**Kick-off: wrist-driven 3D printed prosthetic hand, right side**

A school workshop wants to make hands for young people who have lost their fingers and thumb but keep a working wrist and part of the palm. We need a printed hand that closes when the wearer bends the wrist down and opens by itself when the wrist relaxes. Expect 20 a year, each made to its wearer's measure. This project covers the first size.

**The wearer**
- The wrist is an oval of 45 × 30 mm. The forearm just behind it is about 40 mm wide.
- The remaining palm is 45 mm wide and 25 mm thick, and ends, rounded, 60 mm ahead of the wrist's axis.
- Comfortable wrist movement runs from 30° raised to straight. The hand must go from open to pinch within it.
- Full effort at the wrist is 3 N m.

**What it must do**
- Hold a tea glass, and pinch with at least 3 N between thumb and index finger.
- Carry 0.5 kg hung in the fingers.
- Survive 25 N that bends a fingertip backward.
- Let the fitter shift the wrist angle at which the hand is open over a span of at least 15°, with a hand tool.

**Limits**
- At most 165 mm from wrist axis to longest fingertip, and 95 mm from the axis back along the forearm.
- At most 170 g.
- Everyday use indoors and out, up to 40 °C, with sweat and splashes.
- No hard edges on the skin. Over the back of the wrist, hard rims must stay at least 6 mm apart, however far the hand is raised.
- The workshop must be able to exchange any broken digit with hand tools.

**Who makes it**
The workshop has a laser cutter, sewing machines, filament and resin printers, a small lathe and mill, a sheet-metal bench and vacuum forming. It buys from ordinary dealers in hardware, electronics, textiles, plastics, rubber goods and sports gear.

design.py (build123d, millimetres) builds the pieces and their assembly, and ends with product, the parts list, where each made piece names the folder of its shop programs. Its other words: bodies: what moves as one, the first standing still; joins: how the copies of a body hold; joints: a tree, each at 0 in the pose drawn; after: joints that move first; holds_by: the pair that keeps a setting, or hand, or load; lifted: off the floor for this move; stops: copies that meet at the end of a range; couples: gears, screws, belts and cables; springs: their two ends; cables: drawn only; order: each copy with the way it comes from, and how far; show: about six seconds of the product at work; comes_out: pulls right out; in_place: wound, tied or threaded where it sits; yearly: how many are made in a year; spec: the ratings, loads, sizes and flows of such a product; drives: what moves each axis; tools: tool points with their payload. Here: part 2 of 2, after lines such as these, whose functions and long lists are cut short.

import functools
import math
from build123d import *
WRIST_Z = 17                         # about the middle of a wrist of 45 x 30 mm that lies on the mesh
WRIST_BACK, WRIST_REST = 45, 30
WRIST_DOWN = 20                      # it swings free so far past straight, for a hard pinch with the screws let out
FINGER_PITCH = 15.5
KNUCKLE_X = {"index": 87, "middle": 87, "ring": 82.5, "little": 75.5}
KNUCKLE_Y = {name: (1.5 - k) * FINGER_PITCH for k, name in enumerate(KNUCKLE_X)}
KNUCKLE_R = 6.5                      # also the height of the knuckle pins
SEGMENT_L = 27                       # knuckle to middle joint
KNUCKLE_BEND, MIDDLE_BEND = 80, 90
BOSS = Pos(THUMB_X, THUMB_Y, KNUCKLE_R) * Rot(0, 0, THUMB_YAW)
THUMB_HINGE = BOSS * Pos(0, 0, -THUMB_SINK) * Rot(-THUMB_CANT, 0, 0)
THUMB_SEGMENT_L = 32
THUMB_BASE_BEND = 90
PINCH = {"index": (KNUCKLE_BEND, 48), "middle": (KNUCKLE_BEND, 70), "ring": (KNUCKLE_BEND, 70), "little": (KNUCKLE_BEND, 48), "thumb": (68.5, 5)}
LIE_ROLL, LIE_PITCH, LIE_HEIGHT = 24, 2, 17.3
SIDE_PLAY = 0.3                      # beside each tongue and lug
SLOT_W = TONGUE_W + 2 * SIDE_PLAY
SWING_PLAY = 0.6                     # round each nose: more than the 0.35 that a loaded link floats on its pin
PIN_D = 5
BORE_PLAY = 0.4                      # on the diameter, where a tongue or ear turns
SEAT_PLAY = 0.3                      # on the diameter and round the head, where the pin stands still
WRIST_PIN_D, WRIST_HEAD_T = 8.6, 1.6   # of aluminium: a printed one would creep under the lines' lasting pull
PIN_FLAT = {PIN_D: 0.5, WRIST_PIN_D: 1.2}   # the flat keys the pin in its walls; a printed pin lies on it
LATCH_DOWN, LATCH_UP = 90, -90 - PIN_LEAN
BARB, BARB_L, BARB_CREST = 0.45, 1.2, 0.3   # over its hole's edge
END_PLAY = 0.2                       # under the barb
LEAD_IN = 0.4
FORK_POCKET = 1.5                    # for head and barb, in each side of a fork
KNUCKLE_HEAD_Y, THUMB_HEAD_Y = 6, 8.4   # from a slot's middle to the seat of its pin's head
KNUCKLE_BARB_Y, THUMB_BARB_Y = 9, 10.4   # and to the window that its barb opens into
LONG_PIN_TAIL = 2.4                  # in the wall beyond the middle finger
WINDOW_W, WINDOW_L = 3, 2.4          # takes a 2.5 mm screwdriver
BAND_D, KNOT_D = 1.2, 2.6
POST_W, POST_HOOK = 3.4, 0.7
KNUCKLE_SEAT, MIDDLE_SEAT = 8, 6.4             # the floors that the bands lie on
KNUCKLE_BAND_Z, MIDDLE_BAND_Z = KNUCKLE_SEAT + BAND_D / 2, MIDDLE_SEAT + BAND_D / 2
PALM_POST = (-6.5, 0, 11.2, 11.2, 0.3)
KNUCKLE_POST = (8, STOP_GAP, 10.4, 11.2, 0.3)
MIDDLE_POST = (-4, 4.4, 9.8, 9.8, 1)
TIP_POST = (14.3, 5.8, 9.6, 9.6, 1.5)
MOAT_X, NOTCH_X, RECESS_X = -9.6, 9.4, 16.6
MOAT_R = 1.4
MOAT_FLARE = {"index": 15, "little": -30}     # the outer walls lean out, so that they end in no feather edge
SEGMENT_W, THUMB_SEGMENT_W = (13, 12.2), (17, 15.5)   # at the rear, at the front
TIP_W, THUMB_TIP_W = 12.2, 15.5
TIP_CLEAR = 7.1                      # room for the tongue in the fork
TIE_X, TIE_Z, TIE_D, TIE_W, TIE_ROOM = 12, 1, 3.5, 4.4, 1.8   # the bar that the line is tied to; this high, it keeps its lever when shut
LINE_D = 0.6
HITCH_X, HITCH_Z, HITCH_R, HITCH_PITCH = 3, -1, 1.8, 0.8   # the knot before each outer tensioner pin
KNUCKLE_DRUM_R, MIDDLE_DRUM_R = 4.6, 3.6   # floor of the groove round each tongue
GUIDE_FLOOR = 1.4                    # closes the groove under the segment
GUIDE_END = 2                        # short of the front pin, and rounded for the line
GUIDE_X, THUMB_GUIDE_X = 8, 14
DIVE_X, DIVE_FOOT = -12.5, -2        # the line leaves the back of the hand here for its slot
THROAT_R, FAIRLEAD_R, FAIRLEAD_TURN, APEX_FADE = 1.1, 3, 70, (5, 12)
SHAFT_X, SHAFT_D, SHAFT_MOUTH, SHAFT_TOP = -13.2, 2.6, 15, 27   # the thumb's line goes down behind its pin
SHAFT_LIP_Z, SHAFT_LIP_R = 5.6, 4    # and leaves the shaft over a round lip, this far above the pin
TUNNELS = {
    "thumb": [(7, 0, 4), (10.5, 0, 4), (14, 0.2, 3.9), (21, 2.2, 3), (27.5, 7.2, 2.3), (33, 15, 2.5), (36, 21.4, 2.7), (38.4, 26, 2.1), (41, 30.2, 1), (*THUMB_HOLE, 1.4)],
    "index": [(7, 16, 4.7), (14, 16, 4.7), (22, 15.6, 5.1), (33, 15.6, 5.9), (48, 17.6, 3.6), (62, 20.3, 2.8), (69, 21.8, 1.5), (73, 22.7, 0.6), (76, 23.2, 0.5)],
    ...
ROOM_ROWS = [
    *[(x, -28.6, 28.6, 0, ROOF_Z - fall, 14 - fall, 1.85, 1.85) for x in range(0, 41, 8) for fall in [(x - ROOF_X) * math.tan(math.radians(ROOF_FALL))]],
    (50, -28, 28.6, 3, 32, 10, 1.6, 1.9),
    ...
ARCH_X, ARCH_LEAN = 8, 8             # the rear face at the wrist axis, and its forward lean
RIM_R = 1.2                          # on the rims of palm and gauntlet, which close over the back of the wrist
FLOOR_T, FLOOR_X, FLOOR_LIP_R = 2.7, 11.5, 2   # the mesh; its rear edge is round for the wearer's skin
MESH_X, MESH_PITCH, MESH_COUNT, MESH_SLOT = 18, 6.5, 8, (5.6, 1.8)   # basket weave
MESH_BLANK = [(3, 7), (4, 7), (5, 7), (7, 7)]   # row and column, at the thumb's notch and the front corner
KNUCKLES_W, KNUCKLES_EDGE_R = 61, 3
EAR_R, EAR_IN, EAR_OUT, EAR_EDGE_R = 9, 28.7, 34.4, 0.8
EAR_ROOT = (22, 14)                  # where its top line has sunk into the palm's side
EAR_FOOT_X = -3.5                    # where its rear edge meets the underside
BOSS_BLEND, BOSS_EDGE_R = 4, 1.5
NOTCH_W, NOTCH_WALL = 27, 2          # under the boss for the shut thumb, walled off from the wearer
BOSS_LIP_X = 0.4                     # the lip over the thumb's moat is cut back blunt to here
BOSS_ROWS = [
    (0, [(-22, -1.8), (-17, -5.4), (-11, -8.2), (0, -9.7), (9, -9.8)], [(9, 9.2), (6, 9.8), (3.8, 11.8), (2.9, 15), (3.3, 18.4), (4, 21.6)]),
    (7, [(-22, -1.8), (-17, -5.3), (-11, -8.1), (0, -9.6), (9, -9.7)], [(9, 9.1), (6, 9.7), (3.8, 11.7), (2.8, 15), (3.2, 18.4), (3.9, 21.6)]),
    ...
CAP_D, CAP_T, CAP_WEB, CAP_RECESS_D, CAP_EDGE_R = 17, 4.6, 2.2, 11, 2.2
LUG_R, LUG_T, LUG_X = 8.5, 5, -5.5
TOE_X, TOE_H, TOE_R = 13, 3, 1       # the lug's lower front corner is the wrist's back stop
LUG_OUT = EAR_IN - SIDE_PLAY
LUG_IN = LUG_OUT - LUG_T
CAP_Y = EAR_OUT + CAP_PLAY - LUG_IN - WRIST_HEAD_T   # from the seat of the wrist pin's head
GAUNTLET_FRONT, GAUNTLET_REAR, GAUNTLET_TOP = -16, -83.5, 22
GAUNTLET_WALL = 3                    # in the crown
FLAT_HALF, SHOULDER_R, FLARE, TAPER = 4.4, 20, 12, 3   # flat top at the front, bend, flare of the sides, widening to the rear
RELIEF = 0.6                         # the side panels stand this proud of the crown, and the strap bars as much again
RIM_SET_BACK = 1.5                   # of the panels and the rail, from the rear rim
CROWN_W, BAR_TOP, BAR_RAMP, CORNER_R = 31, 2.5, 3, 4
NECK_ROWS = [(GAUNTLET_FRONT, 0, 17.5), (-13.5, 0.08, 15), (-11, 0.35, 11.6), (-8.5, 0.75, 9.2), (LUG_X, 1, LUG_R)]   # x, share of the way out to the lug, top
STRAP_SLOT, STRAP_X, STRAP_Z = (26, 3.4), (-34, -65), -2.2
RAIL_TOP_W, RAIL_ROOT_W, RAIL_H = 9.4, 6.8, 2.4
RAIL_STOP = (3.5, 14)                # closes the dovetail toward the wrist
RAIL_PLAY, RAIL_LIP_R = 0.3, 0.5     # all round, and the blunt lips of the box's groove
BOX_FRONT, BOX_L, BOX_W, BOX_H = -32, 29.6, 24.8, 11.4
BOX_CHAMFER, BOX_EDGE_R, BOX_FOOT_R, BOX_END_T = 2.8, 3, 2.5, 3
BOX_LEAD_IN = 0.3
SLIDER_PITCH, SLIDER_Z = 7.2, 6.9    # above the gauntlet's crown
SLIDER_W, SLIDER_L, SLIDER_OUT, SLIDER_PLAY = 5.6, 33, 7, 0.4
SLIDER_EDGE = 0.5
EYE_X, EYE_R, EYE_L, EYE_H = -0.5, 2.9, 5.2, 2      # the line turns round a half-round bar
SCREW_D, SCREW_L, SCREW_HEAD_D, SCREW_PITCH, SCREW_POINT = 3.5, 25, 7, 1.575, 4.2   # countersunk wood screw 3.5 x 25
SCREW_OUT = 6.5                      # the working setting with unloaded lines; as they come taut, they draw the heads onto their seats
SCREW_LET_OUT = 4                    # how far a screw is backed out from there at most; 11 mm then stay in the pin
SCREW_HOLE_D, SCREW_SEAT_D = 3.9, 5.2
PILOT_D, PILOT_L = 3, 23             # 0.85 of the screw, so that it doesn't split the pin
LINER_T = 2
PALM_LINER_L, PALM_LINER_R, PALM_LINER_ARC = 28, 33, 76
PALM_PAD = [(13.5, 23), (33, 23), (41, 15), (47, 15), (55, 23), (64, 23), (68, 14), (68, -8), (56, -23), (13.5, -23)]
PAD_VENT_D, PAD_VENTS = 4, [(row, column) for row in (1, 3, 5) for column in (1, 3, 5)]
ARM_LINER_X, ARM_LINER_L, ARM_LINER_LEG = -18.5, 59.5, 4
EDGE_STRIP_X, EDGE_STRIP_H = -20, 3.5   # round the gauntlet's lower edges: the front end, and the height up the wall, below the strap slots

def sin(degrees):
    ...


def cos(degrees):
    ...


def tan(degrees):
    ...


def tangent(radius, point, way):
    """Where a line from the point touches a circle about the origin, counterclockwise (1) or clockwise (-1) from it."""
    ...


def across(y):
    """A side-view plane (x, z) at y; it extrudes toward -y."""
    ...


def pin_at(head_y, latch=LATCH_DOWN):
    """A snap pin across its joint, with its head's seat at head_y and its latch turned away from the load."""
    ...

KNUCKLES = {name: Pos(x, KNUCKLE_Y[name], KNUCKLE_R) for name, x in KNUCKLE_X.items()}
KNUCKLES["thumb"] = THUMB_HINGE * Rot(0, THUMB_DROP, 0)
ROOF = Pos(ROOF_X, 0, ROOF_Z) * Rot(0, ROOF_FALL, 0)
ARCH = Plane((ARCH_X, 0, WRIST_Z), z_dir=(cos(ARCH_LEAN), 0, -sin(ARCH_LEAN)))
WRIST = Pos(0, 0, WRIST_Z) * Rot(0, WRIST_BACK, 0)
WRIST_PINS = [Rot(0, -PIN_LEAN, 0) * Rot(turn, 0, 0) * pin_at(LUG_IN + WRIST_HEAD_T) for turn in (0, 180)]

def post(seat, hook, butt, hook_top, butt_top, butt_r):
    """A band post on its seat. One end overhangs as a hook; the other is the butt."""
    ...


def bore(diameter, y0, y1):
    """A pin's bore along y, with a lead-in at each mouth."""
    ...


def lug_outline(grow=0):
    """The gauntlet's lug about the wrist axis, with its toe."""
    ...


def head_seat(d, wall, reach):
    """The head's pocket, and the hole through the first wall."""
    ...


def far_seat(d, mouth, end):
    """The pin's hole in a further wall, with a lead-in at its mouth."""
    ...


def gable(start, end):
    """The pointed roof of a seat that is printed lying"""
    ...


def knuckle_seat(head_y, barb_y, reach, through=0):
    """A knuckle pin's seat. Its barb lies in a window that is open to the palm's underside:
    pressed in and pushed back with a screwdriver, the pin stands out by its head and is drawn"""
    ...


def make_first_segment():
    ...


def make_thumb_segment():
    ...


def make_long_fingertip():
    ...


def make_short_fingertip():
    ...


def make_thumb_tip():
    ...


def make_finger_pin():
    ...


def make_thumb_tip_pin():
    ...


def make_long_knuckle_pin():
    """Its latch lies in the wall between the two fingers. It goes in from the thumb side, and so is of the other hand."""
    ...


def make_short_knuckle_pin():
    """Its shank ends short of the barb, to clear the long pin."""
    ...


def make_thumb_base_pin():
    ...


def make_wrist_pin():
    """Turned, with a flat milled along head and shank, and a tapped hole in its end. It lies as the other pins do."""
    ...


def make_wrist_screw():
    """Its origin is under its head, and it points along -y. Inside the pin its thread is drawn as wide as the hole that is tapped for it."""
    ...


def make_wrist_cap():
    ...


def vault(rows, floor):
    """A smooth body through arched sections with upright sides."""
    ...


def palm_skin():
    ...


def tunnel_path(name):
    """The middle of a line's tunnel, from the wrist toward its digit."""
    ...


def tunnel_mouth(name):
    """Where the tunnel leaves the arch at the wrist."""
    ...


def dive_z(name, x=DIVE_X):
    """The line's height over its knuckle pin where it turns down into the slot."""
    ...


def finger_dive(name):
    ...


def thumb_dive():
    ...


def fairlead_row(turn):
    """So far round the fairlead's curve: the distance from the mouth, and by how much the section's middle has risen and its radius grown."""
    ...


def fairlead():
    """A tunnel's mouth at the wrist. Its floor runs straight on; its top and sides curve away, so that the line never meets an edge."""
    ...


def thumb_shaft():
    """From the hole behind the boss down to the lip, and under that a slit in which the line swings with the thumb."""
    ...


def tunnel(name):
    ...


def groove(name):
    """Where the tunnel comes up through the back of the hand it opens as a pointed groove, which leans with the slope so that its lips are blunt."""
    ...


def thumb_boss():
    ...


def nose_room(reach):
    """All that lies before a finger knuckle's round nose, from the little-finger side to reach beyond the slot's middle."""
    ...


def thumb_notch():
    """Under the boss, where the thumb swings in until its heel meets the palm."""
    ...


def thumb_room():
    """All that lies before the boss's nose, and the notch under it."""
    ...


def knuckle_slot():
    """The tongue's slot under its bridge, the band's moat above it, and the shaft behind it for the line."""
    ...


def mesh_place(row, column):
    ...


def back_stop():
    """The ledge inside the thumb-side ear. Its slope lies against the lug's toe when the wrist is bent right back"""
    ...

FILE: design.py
def make_palm():
    with BuildPart() as notch_wall:
        add(THUMB_HINGE * thumb_notch())
        offset(amount=NOTCH_WALL)
    with BuildPart() as part:
        # the back of the hand, with the thumb's boss blended in
        add(palm_skin())
        add(BOSS * thumb_boss())
        fillet([edge for edge in part.edges(Select.NEW) if edge.center().Z > 0], BOSS_BLEND)
        # knuckle block, stepped back toward the little finger
        with BuildSketch(Plane.YZ.offset(KNUCKLE_X["little"] + MOAT_X - 4)) as block:
            with Locations((0, -3)):
                Rectangle(KNUCKLES_W, KNUCKLE_R + KNUCKLE_SEAT + 3.4, align=(Align.CENTER, Align.MIN))
            fillet(block.vertices().group_by(Axis.Y)[-1], KNUCKLES_EDGE_R)
        extrude(amount=34)
        # flat underside, and the arch at the wrist
        split(bisect_by=ARCH)
        split(bisect_by=Plane.XY)
        add(KNUCKLES["index"] * nose_room(FINGER_PITCH), mode=Mode.SUBTRACT)
        for name in ("ring", "little"):
            add(KNUCKLES[name] * nose_room(SEGMENT_W[0] / 2 + SWING_PLAY), mode=Mode.SUBTRACT)
        add(THUMB_HINGE * thumb_room(), mode=Mode.SUBTRACT)
        corners = [(THUMB_HINGE * Pos(KNUCKLE_R, side * THUMB_BARB_Y, 1)).position for side in (-1, 1)]
        fillet([part.edges().sort_by_distance(corner)[0] for corner in corners], BOSS_EDGE_R)
        # room for the wearer's hand, over a floor of basket-weave mesh
        with BuildPart(mode=Mode.SUBTRACT):
            add(vault(ROOM_ROWS, -1))
            with BuildSketch(Plane.XZ) as floor:
                Polygon((FLOOR_X, -2), (80, -2), (80, FLOOR_T), (FLOOR_X, FLOOR_T), align=None)
                fillet(floor.vertices().sort_by_distance((FLOOR_X, FLOOR_T))[0], FLOOR_LIP_R)
            extrude(amount=EAR_OUT, both=True, mode=Mode.SUBTRACT)
            add(notch_wall.part, mode=Mode.SUBTRACT)
        fillet([edge for edge in part.faces().filter_by(ARCH).sort_by(SortBy.AREA)[-1].edges() if edge.center().Z > WRIST_Z], RIM_R)
        with BuildSketch(Plane.XY.offset(-1)):
            for row in range(MESH_COUNT):
                for column in range(MESH_COUNT):
                    if row - column < MESH_COUNT - 2 and (row, column) not in MESH_BLANK:
                        with Locations(mesh_place(row, column)):
                            Rectangle(*MESH_SLOT, rotation=90 * ((row + column) % 2))
        extrude(amount=FLOOR_T + 1.2, mode=Mode.SUBTRACT)
        # wrist ears
        for y in (EAR_OUT, -EAR_IN):
            with BuildPart() as ear:
                with BuildSketch(across(y)):
                    with Locations((0, WRIST_Z)):
                        Circle(EAR_R)
                    Polygon((EAR_FOOT_X, 0), (EAR_ROOT[0], 0), EAR_ROOT, (ARCH_X + 1, WRIST_Z + EAR_R - 1), (0, WRIST_Z + EAR_R),
                            Vector(0, WRIST_Z) + tangent(EAR_R, (EAR_FOOT_X, -WRIST_Z), -1), align=None)
                extrude(amount=EAR_OUT - EAR_IN)
                fillet(ear.faces().sort_by(Axis.Y)[-1 if y > 0 else 0].edges(), EAR_EDGE_R)
            with Locations((0, 0, WRIST_Z)):
                add(bore(WRIST_PIN_D + BORE_PLAY, y - EAR_OUT + EAR_IN, y), mode=Mode.SUBTRACT)
        add([back_stop(), back_stop().mirror(Plane.XZ)])
        # clears the lugs' rims and toes, from the back stop until the wrist is bent right down
        with BuildSketch(Plane.XZ):
            with Locations((0, WRIST_Z)):
                add(lug_outline(2 * SIDE_PLAY), rotation=WRIST_DOWN)
            toe = [Vector(0, WRIST_Z) + Vector(TOE_X + 1, z).rotate(Axis.Z, WRIST_DOWN) for z in (-LUG_R - 1, TOE_H - LUG_R)]
            Polygon((ARCH_X / 2, -1), (FLOOR_X, -1), (FLOOR_X, FLOOR_T), *toe, (ARCH_X / 2, WRIST_Z), align=None)
        extrude(amount=EAR_IN, both=True, mode=Mode.SUBTRACT)
        # a slot, a bridge and a band post at each knuckle
        add([knuckle * knuckle_slot() for knuckle in KNUCKLES.values()], mode=Mode.SUBTRACT)
        for name, flare in MOAT_FLARE.items():
            with BuildSketch(Plane.XY.offset(KNUCKLE_R + KNUCKLE_SEAT)):
                with Locations((KNUCKLE_X[name] + MOAT_X, KNUCKLE_Y[name])):
                    RectangleRounded(-2 * MOAT_X, SLOT_W, MOAT_R, align=(Align.MIN, Align.CENTER))
            extrude(amount=10, dir=(0, sin(flare), cos(flare)), mode=Mode.SUBTRACT)
        with BuildSketch(Plane(BOSS).offset(BOSS_ROWS[-1][0] - KNUCKLE_R)):
            with Locations((BOSS_LIP_X, 0)):
                RectangleRounded(4, SLOT_W - 0.2, MOAT_R, align=(Align.MIN, Align.CENTER))
        extrude(amount=1.5, both=True, mode=Mode.SUBTRACT)
        add([knuckle * post(KNUCKLE_SEAT, *PALM_POST) for knuckle in KNUCKLES.values()])
        # seats of the knuckle pins: the long one from the thumb side, the short ones from the other
        short_seat = pin_at(-KNUCKLE_HEAD_Y) * knuckle_seat(KNUCKLE_HEAD_Y, KNUCKLE_BARB_Y, 22)
        with BuildPart(mode=Mode.PRIVATE) as long_seat:
            add(knuckle_seat(KNUCKLE_HEAD_Y, KNUCKLE_BARB_Y, 5, FINGER_PITCH - KNUCKLE_BARB_Y))
            mouth = KNUCKLE_HEAD_Y + FINGER_PITCH + SLOT_W / 2
            end = mouth + LONG_PIN_TAIL + END_PLAY
            add([far_seat(PIN_D, mouth, end), gable(mouth - LEAD_IN, end)])
            mirror(about=Plane.XZ, mode=Mode.REPLACE)
        add([KNUCKLES["index"] * pin_at(KNUCKLE_HEAD_Y) * long_seat.part, KNUCKLES["ring"] * short_seat, KNUCKLES["little"] * short_seat,
             THUMB_HINGE * pin_at(-THUMB_HEAD_Y) * knuckle_seat(THUMB_HEAD_Y, THUMB_BARB_Y, 5, BARB_L + 2 * END_PLAY)], mode=Mode.SUBTRACT)
        with Locations((KNUCKLE_X["ring"], KNUCKLE_Y["little"] + SEGMENT_W[0] / 2 + SWING_PLAY, KNUCKLE_R)):   # a flat on the little knuckle lets the ring's pin pass
            Box(PIN_D - 2 * PIN_FLAT[PIN_D] + 2 * SEAT_PLAY, 22, 20, align=(Align.CENTER, Align.MAX, Align.CENTER), mode=Mode.SUBTRACT)
        with Locations(KNUCKLES["ring"] * pin_at(-KNUCKLE_HEAD_Y)):   # its head lies deeper, and is levered out through a slot from below
            Box(KNUCKLE_R + 1, WINDOW_L, WINDOW_W, align=(Align.MIN, Align.MAX, Align.CENTER), mode=Mode.SUBTRACT)
        # the lines' tunnels in the roof, flared at the wrist, and their ways down into the slots
        add([tunnel(name) for name in TUNNELS], mode=Mode.SUBTRACT)
        add([groove(name) for name in TUNNELS], mode=Mode.SUBTRACT)
        with Locations(*map(tunnel_mouth, TUNNELS)):
            add(fairlead(), mode=Mode.SUBTRACT)
        add([*map(finger_dive, KNUCKLE_X), thumb_dive()], mode=Mode.SUBTRACT)
        add(THUMB_HINGE * thumb_shaft(), mode=Mode.SUBTRACT)
    return part.part


# ================================================================ gauntlet and tensioner
def side_plane(x):
    """Square to the gauntlet's tapering thumb-side wall, with its origin under the start of the bend at x."""
    return Plane((x, FLAT_HALF + (GAUNTLET_FRONT - x) * tan(TAPER), GAUNTLET_TOP - SHOULDER_R), x_dir=(sin(TAPER), cos(TAPER), 0), z_dir=(cos(TAPER), -sin(TAPER), 0))


def half_shell(outer, inner, leg):
    """The thumb-side half of a U between two radii: flat top, round shoulder and a flared leg."""
    slope, down = Vector(cos(FLARE), sin(FLARE)), Vector(sin(FLARE), -cos(FLARE)) * leg
    with BuildPart() as part:
        with BuildSketch(side_plane(0)):
            with BuildLine():
                RadiusArc((0, outer), slope * outer, outer)
                Polyline(slope * outer, slope * outer + down, slope * inner + down, slope * inner)
                RadiusArc(slope * inner, (0, inner), -inner)
                Polyline((0, inner), (-15, inner), (-15, outer), (0, outer))
            make_face()
        extrude(amount=GAUNTLET_REAR - 10)
        split(bisect_by=Plane.XZ, keep=Keep.BOTTOM)
    return part.part


def dovetail(grow=0):
    lean = (RAIL_TOP_W - RAIL_ROOT_W) / 2 / RAIL_H
    root, top = RAIL_ROOT_W / 2 - lean + grow, RAIL_TOP_W / 2 + grow * (1 + lean)
    with BuildSketch() as section:
        Polygon((-root, -1), (root, -1), (top, RAIL_H + grow), (-top, RAIL_H + grow), align=None)
    return section.sketch


def wall_y(radius, z):
    """How far out the shell's face of that radius lies at its front edge, at height z."""
    centre = side_plane(GAUNTLET_FRONT).origin
    rise = z - centre.Z
    return centre.Y + (math.sqrt(radius ** 2 - rise ** 2) if rise > radius * sin(FLARE) else radius / cos(FLARE) - rise * tan(FLARE)) / cos(TAPER)


def make_gauntlet():
    # printed in its U shape, lying on its long edges so that the layers run through necks and lugs; not flat and then formed hot
    inner, panel = SHOULDER_R - GAUNTLET_WALL, SHOULDER_R + RELIEF
    with BuildPart() as part:
        # one half of the shell, round at both rims
        add(half_shell(SHOULDER_R, inner, 20))
        split(bisect_by=Plane.YZ.offset(GAUNTLET_REAR))
        split(bisect_by=Plane.YZ.offset(GAUNTLET_FRONT), keep=Keep.BOTTOM)
        fillet([edge for rim in part.faces().filter_by(Plane.YZ) for edge in rim.edges() if edge.length > GAUNTLET_WALL + 0.5], RIM_R)
        # on it a side panel, and on that a strap bar that ramps up from the front edge; they stop short of the rear rim
        with BuildPart():
            add(half_shell(panel + RELIEF, inner, 20))
            with BuildPart(mode=Mode.SUBTRACT):
                add(half_shell(panel + 2, panel, 21))
                split(bisect_by=Plane.XY.offset(BAR_TOP))
            ramp = Plane((GAUNTLET_FRONT, wall_y(panel, BAR_TOP), BAR_TOP), z_dir=(tan(TAPER) + RELIEF / BAR_RAMP, 1, tan(FLARE)))
            with BuildSketch(ramp):
                Rectangle(30, 30)
            extrude(amount=5, mode=Mode.SUBTRACT)
            with BuildSketch(Plane.YZ.offset(GAUNTLET_FRONT)):
                Polygon((CROWN_W / 2, GAUNTLET_TOP), (CROWN_W / 2, NECK_ROWS[0][2]), (0, NECK_ROWS[0][2]), (0, -20), (40, -20), (40, GAUNTLET_TOP), align=None)
            extrude(amount=GAUNTLET_FRONT - GAUNTLET_REAR - RIM_SET_BACK, dir=(-1, 0, 0), mode=Mode.INTERSECT)
        with BuildSketch(across(50)) as side:
            with Locations((GAUNTLET_REAR - 0.1, -LUG_R)):
                Rectangle(-GAUNTLET_REAR, 40, align=Align.MIN)
            fillet(side.vertices().group_by(Axis.X)[0].sort_by(Axis.Y)[0], CORNER_R)
            with Locations(*[(x, STRAP_Z) for x in STRAP_X]):
                SlotOverall(*STRAP_SLOT, mode=Mode.SUBTRACT)
        extrude(amount=60, mode=Mode.INTERSECT)
        # neck, from the flared wall out to the upright lug
        for x, share, top in NECK_ROWS:
            levels = [-LUG_R + (top + LUG_R) * k / 8 for k in range(9)]
            outside = [((1 - share) * (wall_y(panel, z) - 0.03) + share * LUG_OUT, z) for z in levels]
            inside = [((1 - share) * (wall_y(inner, z) + 0.03) + share * LUG_IN, z) for z in levels]
            with BuildSketch(Plane.YZ.offset(x)):
                with BuildLine():
                    Spline(*outside)
                    Line(outside[-1], inside[-1])
                    Spline(*inside[::-1])
                    Line(inside[0], outside[0])
                make_face()
        loft()
        # lug
        with BuildSketch(across(LUG_OUT)):
            add(lug_outline())
            Rectangle(-LUG_X, 2 * LUG_R, align=(Align.MAX, Align.CENTER))
        extrude(amount=LUG_T)
        mirror(about=Plane.XZ)
        # each lug holds its wrist pin closely over its whole thickness, by head and shank
        add([place * head_seat(WRIST_PIN_D, LUG_T - WRIST_HEAD_T, WRIST_HEAD_T + 1) for place in WRIST_PINS], mode=Mode.SUBTRACT)
        # dovetail rail, closed toward the wrist so that the lines draw the box against the stop
        for x, grow in ((GAUNTLET_REAR + RIM_SET_BACK, -LEAD_IN), (GAUNTLET_REAR + RIM_SET_BACK + 1, 0), (BOX_FRONT, 0)):
            with BuildSketch(Plane.YZ.offset(x)):
                with Locations((0, GAUNTLET_TOP)):
                    add(dovetail(grow))
        loft(ruled=True)
        with Locations((BOX_FRONT, 0, GAUNTLET_TOP + RAIL_H)):
            Box(*RAIL_STOP, RAIL_H + 1, align=(Align.MIN, Align.CENTER, Align.MAX))
    return part.part


def make_tensioner_box():
    """Its origin is on the gauntlet's crown, under the middle of its front face."""
    with BuildPart() as part:
        with BuildSketch(Plane.YZ) as section:
            with Locations((0, BOX_H)):
                Rectangle(BOX_W, BOX_H - RAIL_PLAY, align=(Align.CENTER, Align.MAX))
            chamfer(section.vertices().group_by(Axis.Y)[-1], BOX_CHAMFER)
            fillet(section.vertices().filter_by(lambda corner: corner.Y > BOX_H / 2), BOX_EDGE_R)
            fillet(section.vertices().group_by(Axis.Y)[0], BOX_FOOT_R)
            add(dovetail(RAIL_PLAY), mode=Mode.SUBTRACT)
            fillet(section.vertices().sort_by_distance((0, 0))[:2], RAIL_LIP_R)
        extrude(amount=-BOX_L)
        places = [(k * SLIDER_PITCH, SLIDER_Z) for k in (-1, 0, 1)]
        with BuildSketch(Plane.YZ) as bores:
            with Locations(*places):
                Rectangle(SLIDER_W + SLIDER_PLAY, SLIDER_W + SLIDER_PLAY)
            chamfer(bores.vertices(), SLIDER_EDGE)
        extrude(amount=BOX_END_T - BOX_L, mode=Mode.SUBTRACT)
        chamfer([edge for mouth in part.faces().sort_by(Axis.X)[-1].inner_wires() for edge in mouth.edges()], BOX_LEAD_IN)
        with Locations(*[Plane((-BOX_L, y, z), z_dir=(-1, 0, 0)) for y, z in places]):
            CounterSinkHole(SCREW_HOLE_D / 2, SCREW_SEAT_D / 2, BOX_END_T + 1, counter_sink_angle=90)
    return part.part


def make_tensioner_pin():
    """Square, so that it can't turn. Its origin is the middle of its front end."""
    with BuildPart() as part:
        Box(SLIDER_L, SLIDER_W, SLIDER_W, align=(Align.MAX, Align.CENTER, Align.CENTER))
        chamfer(part.edges(), SLIDER_EDGE)
        with BuildSketch():
            with Locations((-EYE_L, 0)):
                Rectangle(EYE_L, 2 * SLIDER_W, align=(Align.MIN, Align.CENTER))
            with Locations((EYE_X, 0)):
                Circle(EYE_R, mode=Mode.SUBTRACT)
                Rectangle(2, 3 * SLIDER_W, align=(Align.MIN, Align.CENTER), mode=Mode.SUBTRACT)
        extrude(amount=EYE_H / 2, both=True, mode=Mode.SUBTRACT)
        with BuildSketch(Plane.YZ.offset(-SLIDER_L)):
            Circle(PILOT_D / 2)
        extrude(amount=PILOT_L, mode=Mode.SUBTRACT)
    return part.part


def make_tensioner_screw():
    with BuildPart() as part:
        with BuildSketch(Plane.XZ):
            Polygon((0, 0), (0, -SCREW_L), (0.15, -SCREW_L), (SCREW_D / 2, SCREW_POINT - SCREW_L), (SCREW_D / 2, (SCREW_D - SCREW_HEAD_D) / 2), (SCREW_HEAD_D / 2, 0), align=None)
        revolve(axis=Axis.Z)
        for turn in (0, 90):
            with BuildSketch(Plane.XZ.rotated((0, 0, turn))):
                Polygon((-2, 0), (-0.5, -2), (0.5, -2), (2, 0), align=None)
            extrude(amount=0.4, both=True, mode=Mode.SUBTRACT)
    return part.part


# ================================================================ bands and liners
def band(rear, front, knot):
    """A latex band as it lies stretched round two posts, with the knot that shortens it."""
    r = (POST_W + BAND_D) / 2
    first, last = rear[0] + POST_HOOK + POST_W / 2, front[0] - POST_HOOK - POST_W / 2
    with BuildPart() as part:
        with BuildSketch(Plane((first, 0, 0), x_dir=(0, 1, 0), z_dir=(1, 0, 0))):
            with Locations((r, 0)):
                Circle(BAND_D / 2)
        with BuildLine():
            Line((first, r), (last, r))
            ThreePointArc((last, r), (last + r, 0), (last, -r))
            Line((last, -r), (first, -r))
            ThreePointArc((first, -r), (first - r, 0), (first, r))
        sweep()
        with Locations(*knot):
            Sphere(KNOT_D / 2, rotation=(0, 0, 30))
    return part.part


def make_knuckle_band():
    return band(PALM_POST, KNUCKLE_POST, [(PALM_POST[0] - 1.1, 0, 0.7)])


def make_middle_band():
    return band(MIDDLE_POST, TIP_POST, [((MIDDLE_POST[1] + TIP_POST[1]) / 2, 1.9, 0.7)])


def make_palm_liner():
    """Sticks in the palm's roof. Its origin is the rear end of its crown."""
    with BuildPart() as part:
        with BuildSketch(Plane.YZ):
            with Locations((0, -PALM_LINER_R)):
                Circle(PALM_LINER_R)
                Circle(PALM_LINER_R - LINER_T, mode=Mode.SUBTRACT)
            half = 2 * PALM_LINER_R * tan(PALM_LINER_ARC / 2)
            Polygon((0, -PALM_LINER_R), (half, PALM_LINER_R), (-half, PALM_LINER_R), align=None, mode=Mode.INTERSECT)
        extrude(amount=PALM_LINER_L)
    return part.part


def make_palm_pad():
    """Sticks on the mesh, where the wearer's hand pushes"""
    with BuildPart() as part:
        with BuildSketch():
            Polygon(*PALM_PAD[::-1], align=None)
            with Locations(*[mesh_place(*vent) for vent in PAD_VENTS]):
                Circle(PAD_VENT_D / 2, mode=Mode.SUBTRACT)
        extrude(amount=LINER_T)
    return part.part


def make_gauntlet_liner():
    """Sticks in the gauntlet, down to the strap slots."""
    inner = SHOULDER_R - GAUNTLET_WALL
    with BuildPart() as part:
        add(half_shell(inner, inner - LINER_T, ARM_LINER_LEG))
        split(bisect_by=side_plane(ARM_LINER_X), keep=Keep.BOTTOM)
        split(bisect_by=side_plane(ARM_LINER_X - ARM_LINER_L), keep=Keep.TOP)
        mirror(about=Plane.XZ)
    return part.part


def make_thumb_side_strip():
    """Folded round the gauntlet's long lower edge, from behind the neck to the rear corner."""
    inner, outer = SHOULDER_R - GAUNTLET_WALL, SHOULDER_R + 2 * RELIEF
    with BuildPart() as part:
        add(half_shell(outer + LINER_T, inner - LINER_T, 20))
        with BuildSketch(across(50)) as side:
            with Locations((GAUNTLET_REAR, -LUG_R - LINER_T)):
                Rectangle(EDGE_STRIP_X - GAUNTLET_REAR, LINER_T + EDGE_STRIP_H, align=Align.MIN)
            fillet(side.vertices().group_by(Axis.X)[0].sort_by(Axis.Y)[0], CORNER_R)
        extrude(amount=60, mode=Mode.INTERSECT)
        # the wall that it is folded round
        with BuildPart(mode=Mode.SUBTRACT):
            add(half_shell(outer, inner, 20))
            with BuildSketch(across(50)) as wall:
                with Locations((GAUNTLET_REAR - 0.1, -LUG_R)):
                    Rectangle(-GAUNTLET_REAR, 40, align=Align.MIN)
                fillet(wall.vertices().group_by(Axis.X)[0].sort_by(Axis.Y)[0], CORNER_R)
            extrude(amount=60, mode=Mode.INTERSECT)
    return part.part


def make_little_side_strip():
    return mirror(make_thumb_side_strip(), about=Plane.XZ)


# ================================================================ places
HAND = Pos(0, 0, LIE_HEIGHT) * Rot(LIE_ROLL, LIE_PITCH, 0)
ARM = HAND * WRIST
DIGITS = list(KNUCKLES)
FIRST = {name: HAND * knuckle for name, knuckle in KNUCKLES.items()}
TIP = {name: FIRST[name] * Pos(THUMB_SEGMENT_L if name == "thumb" else SEGMENT_L, 0, 0) for name in DIGITS}
BOX = ARM * Pos(BOX_FRONT, 0, GAUNTLET_TOP)
SLIDERS = [BOX * Pos(SLIDER_OUT, k * SLIDER_PITCH, SLIDER_Z) for k in (1, 0, -1)]
SCREWS = [slider * Pos(-SLIDER_OUT - BOX_L - SCREW_OUT, 0, 0) * Rot(0, -90, 0) for slider in SLIDERS]


if __name__ == "__main__":
    first_segment, long_fingertip, short_fingertip = make_first_segment(), make_long_fingertip(), make_short_fingertip()
    finger_pin, short_knuckle_pin, wrist_pin, wrist_cap = make_finger_pin(), make_short_knuckle_pin(), make_wrist_pin(), make_wrist_cap()
    wrist_screw, tensioner_pin, tensioner_screw = make_wrist_screw(), make_tensioner_pin(), make_tensioner_screw()
    knuckle_band, middle_band = make_knuckle_band(), make_middle_band()
    assembly = Compound(children=[
        ARM * make_gauntlet(),  # Gauntlet-1
        ARM * make_gauntlet_liner(),  # Gauntlet liner-1
        ARM * make_thumb_side_strip(),  # Thumb side strip-1
        ARM * make_little_side_strip(),  # Little side strip-1
        BOX * make_tensioner_box(),  # Tensioner box-1
        *[place * tensioner_pin for place in SLIDERS],  # Tensioner pin
        *[place * tensioner_screw for place in SCREWS],  # Tensioner screw
        *[ARM * place * wrist_pin for place in WRIST_PINS],  # Wrist pin
        *[ARM * place * Pos(0, CAP_Y, 0) * Rot(-90, 0, 0) * wrist_cap for place in WRIST_PINS],  # Wrist cap
        *[ARM * place * Pos(0, CAP_Y + CAP_WEB, 0) * wrist_screw for place in WRIST_PINS],  # Wrist screw
        HAND * make_palm(),  # Palm-1
        HAND * ROOF * make_palm_liner(),  # Palm liner-1
        HAND * Pos(0, 0, FLOOR_T) * make_palm_pad(),  # Palm pad-1
        FIRST["index"] * pin_at(KNUCKLE_HEAD_Y) * make_long_knuckle_pin(),  # Long knuckle pin-1
        *[FIRST[name] * pin_at(-KNUCKLE_HEAD_Y) * short_knuckle_pin for name in ("ring", "little")],  # Short knuckle pin
        HAND * THUMB_HINGE * pin_at(-THUMB_HEAD_Y) * make_thumb_base_pin(),  # Thumb base pin-1
        *[FIRST[name] * first_segment for name in KNUCKLE_X],  # First segment
        *[TIP[name] * long_fingertip for name in ("index", "middle")],  # Long fingertip
        *[TIP[name] * short_fingertip for name in ("ring", "little")],  # Short fingertip
        *[TIP[name] * pin_at(FORK_POCKET - TIP_W / 2, LATCH_UP) * finger_pin for name in KNUCKLE_X],  # Finger pin
        FIRST["thumb"] * make_thumb_segment(),  # Thumb segment-1
        TIP["thumb"] * make_thumb_tip(),  # Thumb tip-1
        TIP["thumb"] * pin_at(FORK_POCKET - THUMB_TIP_W / 2, LATCH_UP) * make_thumb_tip_pin(),  # Thumb tip pin-1
        *[FIRST[name] * Pos(0, 0, KNUCKLE_BAND_Z) * knuckle_band for name in DIGITS],  # Knuckle band
        *[TIP[name] * Pos(0, 0, MIDDLE_BAND_Z) * middle_band for name in DIGITS],  # Middle band
    ])

NUMBER = {name: k for k, name in enumerate(DIGITS, 1)}
SEGMENT_OF = {**{name: f"First segment-{NUMBER[name]}" for name in KNUCKLE_X}, "thumb": "Thumb segment-1"}
TIP_OF = {"index": "Long fingertip-1", "middle": "Long fingertip-2", "ring": "Short fingertip-1", "little": "Short fingertip-2", "thumb": "Thumb tip-1"}
PIN_OF = {**{name: f"Finger pin-{NUMBER[name]}" for name in KNUCKLE_X}, "thumb": "Thumb tip pin-1"}
KNUCKLE_PINS = ["Long knuckle pin-1", "Short knuckle pin-1", "Short knuckle pin-2", "Thumb base pin-1"]
SLIDER_OF = {"index": 1, "middle": 1, "thumb": 2, "ring": 3, "little": 3}
BASE_JOINT = {**{name: f"{name} knuckle" for name in KNUCKLE_X}, "thumb": "thumb base"}
TIP_JOINT = {**{name: f"{name} middle joint" for name in KNUCKLE_X}, "thumb": "thumb tip joint"}
BASE_BEND = {**{name: KNUCKLE_BEND for name in KNUCKLE_X}, "thumb": THUMB_BASE_BEND}
SLIDER_BACK = BOX_L - BOX_END_T - SLIDER_L + SLIDER_OUT
SCREW_SLACK = SCREW_OUT - (SCREW_HEAD_D - SCREW_SEAT_D) / 2
TURN_OUT, TURN_IN = -360 * SCREW_LET_OUT / SCREW_PITCH, 360 * (SCREW_SLACK + SLIDER_BACK) / SCREW_PITCH


def at(frame, x=0, y=0, z=0):
    return [round(v, 4) for v in (frame * Pos(x, y, z)).position]


def way(frame, x, y, z):
    return [round(v, 6) for v in (frame * Pos(x, y, z)).position - frame.position]


def strand(name):
    """One digit's line, from the loop round its tie bar to its tensioner pin: (body, frame, point, direction)."""
    tie, drum, guide = (TIE_D + LINE_D) / 2 + 0.05, KNUCKLE_DRUM_R + LINE_D / 2 + 0.05, GUIDE_FLOOR - KNUCKLE_R + LINE_D
    tip, first = (f"{name} tip", TIP[name]), (f"{name} segment", FIRST[name])
    points = [(*tip, (TIE_X - 4.5, 0.6, TIE_Z - tie), (1, 0, 0))]
    points += [(*tip, (TIE_X + tie * sin(a), 0.6 - a / 360, TIE_Z - tie * cos(a)), (cos(a), 0, sin(a))) for a in (0, 60, 120, 180, 225)]
    points += [(*tip, (TIP_CLEAR, 0, TIE_Z - tie), (-1, 0, -0.7))]
    points += [(first[0], TIP[name], (-GUIDE_END, 0, guide), (-1, 0, 0))]
    if name == "thumb":
        points += [(*first, (THUMB_GUIDE_X, 0, guide), (-1, 0, -0.1))]
        points += [("palm", HAND * THUMB_HINGE, (SHAFT_X + SHAFT_D / 2 - LINE_D / 2, 0, SHAFT_LIP_Z - 0.3), (-cos(75), 0, sin(75))), ("palm", HAND * THUMB_HINGE, (SHAFT_X, 0, SHAFT_LIP_Z + 5), (0, 0, 1))]
        shares = (0.96, 0.88, 0.78, 0.68, 0.56, 0.44, 0.32, 0.22)
    else:
        points += [(*first, (GUIDE_X, 0, guide), (-1, 0, -0.1))]
        points += [("palm", FIRST[name], (-drum * sin(55) - 0.2, 0, -drum * cos(55)), (-cos(55), 0, sin(55)))]
        points += [("palm", FIRST[name], (MOAT_X, 0, 7), (-cos(65), 0, sin(65))), ("palm", FIRST[name], (DIVE_X - 0.3, 0, dive_z(name)), (-cos(45), 0, sin(45)))]
        shares = (0.88, 0.8, 0.7, 0.55, 0.4, 0.22)
    path = tunnel_path(name)
    points += [("palm", HAND, path @ t, -(path % t)) for t in shares]
    # round the fairlead and across the wrist, to the knot before its tensioner pin
    k = SLIDER_OF[name]
    mouth, knot = tunnel_mouth(name), (HAND.inverse() * SLIDERS[k - 1] * Pos(HITCH_X + HITCH_PITCH, 0, HITCH_Z)).position
    side = Vector(0, knot.Y - mouth.Y, knot.Z - mouth.Z).normalized()
    for turn in (5, 30, 55):
        x, flare = fairlead_row(turn)
        point = mouth + Vector(x - LINE_D / 2 * sin(turn), 0, flare) + side * (THROAT_R + flare - LINE_D / 2 - 0.05)
        points += [("palm", HAND, point, side * sin(turn) - Vector(cos(turn), 0, 0))]
    points += [(f"tensioner pin {k}", HAND, point + 0.8 * (knot - point), knot - point)]
    return points


def line(*names):
    """A fishing line from one digit through the eye of its tensioner pin, and back to its own knot or, hitched round itself, on to a second digit."""
    k = SLIDER_OF[names[0]]
    pin, r = (f"tensioner pin {k}", SLIDERS[k - 1]), EYE_R + LINE_D / 2 + 0.1
    points = strand(names[0]) + [(*pin, (HITCH_X + HITCH_PITCH, 0.3, HITCH_Z), (-1, 0.2, 0.3))]
    points += [(*pin, (EYE_X - r * sin(a), r * cos(a), 0), (-cos(a), -sin(a), 0)) for a in (0, 90, 180)]
    if len(names) == 1:
        points += [(*pin, (HITCH_X + HITCH_PITCH, -0.3, HITCH_Z), (1, 0.3, -0.3))]
    else:
        points += [(*pin, (HITCH_X + HITCH_PITCH * a / 360, -HITCH_R * cos(a), HITCH_Z + HITCH_R * sin(a)), (0.1, sin(a), cos(a))) for a in range(90, 631, 90)]
        points += [(body, frame, point, -Vector(ahead)) for body, frame, point, ahead in reversed(strand(names[1]))]
    return [[body, at(frame, *point), way(frame, *Vector(ahead).normalized())] for body, frame, point, ahead in points]


def fit_digit(name):
    """A tip is pinned to its segment aside; then the digit's tongue goes into its slot."""
    return [{"group": name, "steps": [
                {"put": [SEGMENT_OF[name]]},
                {"put": [TIP_OF[name]], "from": way(TIP[name], 1, 0, 0), "travel": 20},
                {"put": [PIN_OF[name]], "from": way(TIP[name], 0, -1, 0), "travel": 20}]},
            {"put": [f"@{name}"], "from": way(FIRST[name], 1, 0, 0), "travel": 20}]


BLUE, RED, GREY, WHITE, BLACK, PALE = "#86d3de plastic", "#dc5062 plastic", "#918d8c plastic", "#e6e1d6 plastic", "black plastic", "#c6d0d2 plastic"

PRINTS = {
    "ASA": {"Palm": BLUE, "Gauntlet": RED, "Tensioner box": BLUE,
            "First segment": GREY, "Thumb segment": GREY, "Long fingertip": WHITE, "Short fingertip": WHITE, "Thumb tip": WHITE},
    # the tougher plastic for what snaps or takes a screw
    "PETG": {"Tensioner pin": PALE, "Finger pin": BLACK, "Thumb tip pin": BLACK, "Long knuckle pin": BLACK, "Short knuckle pin": BLACK,
             "Thumb base pin": BLACK, "Wrist cap": BLACK},
}

product = {
    "name": "Wrist-driven printed prosthetic hand",
    "yearly": 20,
    "pieces": {
        **{name: {"folder": name.lower().replace(" ", "_"), "material": plastic, "finish": finish} for plastic, prints in PRINTS.items() for name, finish in prints.items()},
        "Palm liner": {"folder": "palm_liner", "material": "foam", "finish": "white foam"},
        "Palm pad": {"folder": "palm_pad", "material": "foam", "finish": "white foam"},
        "Gauntlet liner": {"folder": "gauntlet_liner", "material": "foam", "finish": "white foam"},
        "Thumb side strip": {"folder": "thumb_side_strip", "material": "foam", "finish": "white foam"},
        "Little side strip": {"folder": "little_side_strip", "material": "foam", "finish": "white foam"},
        "Wrist pin": {"folder": "wrist_pin", "material": "aluminium", "finish": "aluminium"},
        "Wrist screw": {"bought": "ISO 7380 M4x8", "finish": "zinc steel"},
        "Tensioner screw": {"bought": "WOOD 3.5x25", "finish": "zinc steel"},
        "Knuckle band": {"bought": "latex dental band 7.9 mm (5/16 in), extra heavy", "material": "rubber NR", "finish": "#cdb36a rubber", "grams": 0.05},
        "Middle band": {"bought": "latex dental band 6.4 mm (1/4 in), extra heavy", "material": "rubber NR", "finish": "#cdb36a rubber", "grams": 0.05},
    },
    "bodies": {
        "gauntlet": ["Gauntlet-1", "Gauntlet liner-1", "Thumb side strip-1", "Little side strip-1",
                     "Wrist pin-1", "Wrist pin-2", "Wrist cap-1", "Wrist cap-2", "Wrist screw-1", "Wrist screw-2"],
        "palm": ["Palm-1", "Palm liner-1", "Palm pad-1", *KNUCKLE_PINS],
        # each band stretches between two links, but is listed with the outer one
        **{f"{name} segment": [SEGMENT_OF[name], f"Knuckle band-{NUMBER[name]}"] for name in DIGITS},
        **{f"{name} tip": [TIP_OF[name], PIN_OF[name], f"Middle band-{NUMBER[name]}"] for name in DIGITS},
        "tensioner box": ["Tensioner box-1"],
        **{f"tensioner pin {k}": [f"Tensioner pin-{k}"] for k in (1, 2, 3)},
        **{f"tensioner screw {k}": [f"Tensioner screw-{k}"] for k in (1, 2, 3)},
    },
    "joins": [
        ["Gauntlet liner-1", "Gauntlet-1", "glue"],   # the foam is self-adhesive
        ["Thumb side strip-1", "Gauntlet-1", "glue"],
        ["Little side strip-1", "Gauntlet-1", "glue"],
        ["Palm liner-1", "Palm-1", "glue"],
        ["Palm pad-1", "Palm-1", "glue"],
        *[[f"Wrist screw-{k}", f"Wrist pin-{k}", "glue"] for k in (1, 2)],   # thread glue; the cap is clamped between them
        *[[pin, "Palm-1", "snap"] for pin in KNUCKLE_PINS],
        *[[PIN_OF[name], TIP_OF[name], "snap"] for name in DIGITS],
    ],
    "joints": [
        # it runs from the back stop to the pinch, where it is straight
        {"name": "wrist", "type": "hinge", "on": "gauntlet", "moves": "palm", "at": at(ARM), "axis": way(ARM, 0, 1, 0), "range": [0, WRIST_BACK], "lifted": True, "holds_by": "hand"},
        *[{"name": BASE_JOINT[name], "type": "hinge", "on": "palm", "moves": f"{name} segment", "at": at(FIRST[name]), "axis": way(FIRST[name], 0, 1, 0), "range": [0, BASE_BEND[name]], "lifted": True} for name in DIGITS],
        *[{"name": TIP_JOINT[name], "type": "hinge", "on": f"{name} segment", "moves": f"{name} tip", "at": at(TIP[name]), "axis": way(TIP[name], 0, 1, 0), "range": [0, MIDDLE_BEND], "lifted": True} for name in DIGITS],
        # the lines draw the box against the rail's stop; untied, it slides off to the rear
        {"name": "box on rail", "type": "slide", "on": "gauntlet", "moves": "tensioner box", "at": at(BOX), "axis": way(BOX, 1, 0, 0), "range": [GAUNTLET_REAR - BOX_FRONT, 0], "comes_out": True, "holds_by": "load"},
        # The lines draw each pin forward until its screw's head seats. From there the self-locking screw draws the pin back
        # or lets it out, and so sets the rest between 20 and 45 degrees.
        *[{"name": f"take-up {k}", "type": "slide", "on": "tensioner box", "moves": f"tensioner pin {k}", "at": at(place), "axis": way(place, 1, 0, 0), "range": [-SLIDER_BACK, SCREW_SLACK + SCREW_LET_OUT], "after": {f"screw {k}": TURN_OUT}, "holds_by": "load"} for k, place in enumerate(SLIDERS, 1)],
        *[{"name": f"screw {k}", "type": "screw", "on": f"tensioner pin {k}", "moves": f"tensioner screw {k}", "at": at(place), "axis": way(place, 0, 0, -1), "pitch": SCREW_PITCH, "range": [TURN_OUT, TURN_IN], "after": {f"take-up {k}": -SLIDER_BACK}} for k, place in enumerate(SCREWS, 1)],
    ],
    "stops": [
        {"joint": "wrist", "at": 0, "between": ["Palm-1", "Gauntlet-1"]},
        {"joint": "wrist", "at": WRIST_BACK, "between": [TIP_OF["thumb"], TIP_OF["index"]]},
        *[{"joint": BASE_JOINT[name], "at": end, "between": [SEGMENT_OF[name], "Palm-1"]} for name in DIGITS for end in (0, BASE_BEND[name])],
        *[{"joint": TIP_JOINT[name], "at": end, "between": [TIP_OF[name], SEGMENT_OF[name]]} for name in DIGITS for end in (0, MIDDLE_BEND)],
        {"joint": "box on rail", "at": 0, "between": ["Tensioner box-1", "Gauntlet-1"]},
        *[{"joint": f"take-up {k}", "at": end, "between": [f"Tensioner {piece}-{k}", "Tensioner box-1"]} for k in (1, 2, 3) for end, piece in ((-SLIDER_BACK, "pin"), (SCREW_SLACK + SCREW_LET_OUT, "screw"))],
    ],
    # The wrist's first 15 degrees from its back stop only draw the screws' heads onto their seats; the other 30 shut the hand.
    # One strand works both joints of a digit. The base joint leads, on its weaker band and longer lever, and a joint that meets
    # the object leaves the rest to the other. The thumb so comes to the pinch nearly straight, and its tip bends round what it grips.
    # Given as mean ratios over the whole range, which draw as much line
    "couples": [
        *[{"follows": BASE_JOINT[name], "drive": "wrist", "ratio": PINCH[name][0] / WRIST_BACK, "cable": True} for name in DIGITS],
        *[{"follows": TIP_JOINT[name], "drive": "wrist", "ratio": PINCH[name][1] / WRIST_BACK, "cable": True} for name in DIGITS],
    ],
    "springs": [
        *[{"copy": f"Knuckle band-{NUMBER[name]}", "from": ["palm", at(FIRST[name], PALM_POST[0], 0, KNUCKLE_BAND_Z)], "to": [f"{name} segment", at(FIRST[name], KNUCKLE_POST[0], 0, KNUCKLE_BAND_Z)]} for name in DIGITS],
        *[{"copy": f"Middle band-{NUMBER[name]}", "from": [f"{name} segment", at(TIP[name], MIDDLE_POST[0], 0, MIDDLE_BAND_Z)], "to": [f"{name} tip", at(TIP[name], TIP_POST[0], 0, MIDDLE_BAND_Z)]} for name in DIGITS],
    ],
    # No supply, board or sensor. The cables are three braided fishing lines of 356 N. They cross the wrist 21 to 26 mm over its axis,
    # so that its 30 working degrees draw 11 to 13.4 mm, which brings each digit to the pinch. Each pair of fingers shares a line, which is
    # evened and hitched at its pin with the wrist at rest. The thumb's is tied 2 mm looser, to the middle pin, whose screw times it.
    "cables": [{"d": LINE_D, "finish": "white plastic", "through": points} for points in (line("index", "middle"), line("thumb"), line("ring", "little"))],
    "order": [
        {"put": ["Gauntlet-1"]},
        {"put": ["Gauntlet liner-1"], "from": way(ARM, 0, 0, -1), "travel": 35},
        {"put": ["Thumb side strip-1"], "from": way(ARM, 0, sin(FLARE), -cos(FLARE)), "travel": 10},
        {"put": ["Little side strip-1"], "from": way(ARM, 0, -sin(FLARE), -cos(FLARE)), "travel": 10},
        {"group": "tensioner", "steps": [
            {"put": ["Tensioner box-1"]},
            {"put": [f"Tensioner pin-{k}" for k in (1, 2, 3)], "from": way(ARM, 1, 0, 0), "travel": 30},
            *[{"put": [f"Tensioner screw-{k}"], "from": way(ARM, -1, 0, 0), "travel": 25} for k in (1, 2, 3)]]},
        {"put": ["@tensioner"], "from": way(ARM, -1, 0, 0), "travel": 65},
        {"group": "hand", "steps": [
            {"put": ["Palm-1"]},
            {"put": ["Palm liner-1"], "path": [way(HAND, 0, 0, -3), way(HAND, -55, 0, 0)]},
            {"put": ["Palm pad-1"], "path": [way(HAND, 0, 0, 3), way(HAND, -80, 0, 0)]},
            *fit_digit("ring"),
            {"put": ["Short knuckle pin-1"], "from": way(HAND, 0, -1, 0), "travel": 35},
            *fit_digit("little"),
            {"put": ["Short knuckle pin-2"], "from": way(HAND, 0, -1, 0), "travel": 20},
            *fit_digit("middle"),
            *fit_digit("index"),
            {"put": ["Long knuckle pin-1"], "from": way(HAND, 0, 1, 0), "travel": 35},
            *fit_digit("thumb"),
            {"put": ["Thumb base pin-1"], "from": way(FIRST["thumb"], 0, -1, 0), "travel": 25},
            {"put": [f"{kind} band-{k}" for kind in ("Knuckle", "Middle") for k in NUMBER.values()], "in_place": "wound"}]},
        {"put": ["@hand"], "from": way(ARM, 1, 0, 0), "travel": 40},
        {"put": ["Wrist pin-1"], "from": way(ARM, 0, -1, 0), "travel": 20},
        {"put": ["Wrist pin-2"], "from": way(ARM, 0, 1, 0), "travel": 20},
        {"put": ["Wrist cap-1"], "from": way(ARM, 0, 1, 0), "travel": 10},
        {"put": ["Wrist cap-2"], "from": way(ARM, 0, -1, 0), "travel": 10},
        {"put": ["Wrist screw-1"], "from": way(ARM, 0, 1, 0), "travel": 16},
        {"put": ["Wrist screw-2"], "from": way(ARM, 0, -1, 0), "travel": 16},
        # last, the lines are threaded with a wire, tied, and their knots glued; they have no step of their own
    ],
    "drives": [],   # no motor: the wearer's wrist works the hand
    "tools": [{"on": "Palm-1", "at": at(HAND, 70, 0, -20), "payload_kg": 0.5}],
    "show": [{"move": {"wrist": WRIST_BACK, **{f"take-up {k}": SCREW_SLACK for k in (1, 2, 3)}}, "seconds": 2}, {"move": {"wrist": 0}, "seconds": 1.4},
             {"move": {"wrist": WRIST_BACK - 0.4 * WRIST_REST}, "seconds": 1.4}, {"move": {"wrist": 0}, "seconds": 1.2}],
    "spec": {
        "grams": 141,
        "loads": [{"on": TIP_OF["index"], "newtons": 25, "way": way(TIP["index"], 0, 0, 1), "at": at(TIP["index"], 26, 0, -9)},
                  {"joint": "wrist", "newton_metres": 3},
                  {"on": "Palm-1", "newtons": 70, "way": way(HAND, 0, 0, -1), "at": at(HAND, 43, 0, FLOOR_T)},   # the wearer's push on the mesh
                  {"on": "Tensioner pin-2", "newtons": 125, "way": way(BOX, 1, 0, 0), "at": at(SLIDERS[1], EYE_X - EYE_R)}],   # all of it in one line
        "work": [{"drive": "wrist", "by": "hand", "out": "index knuckle", "travel": KNUCKLE_BEND, "newtons": 150}],   # N mm, in a pinch
    },
}
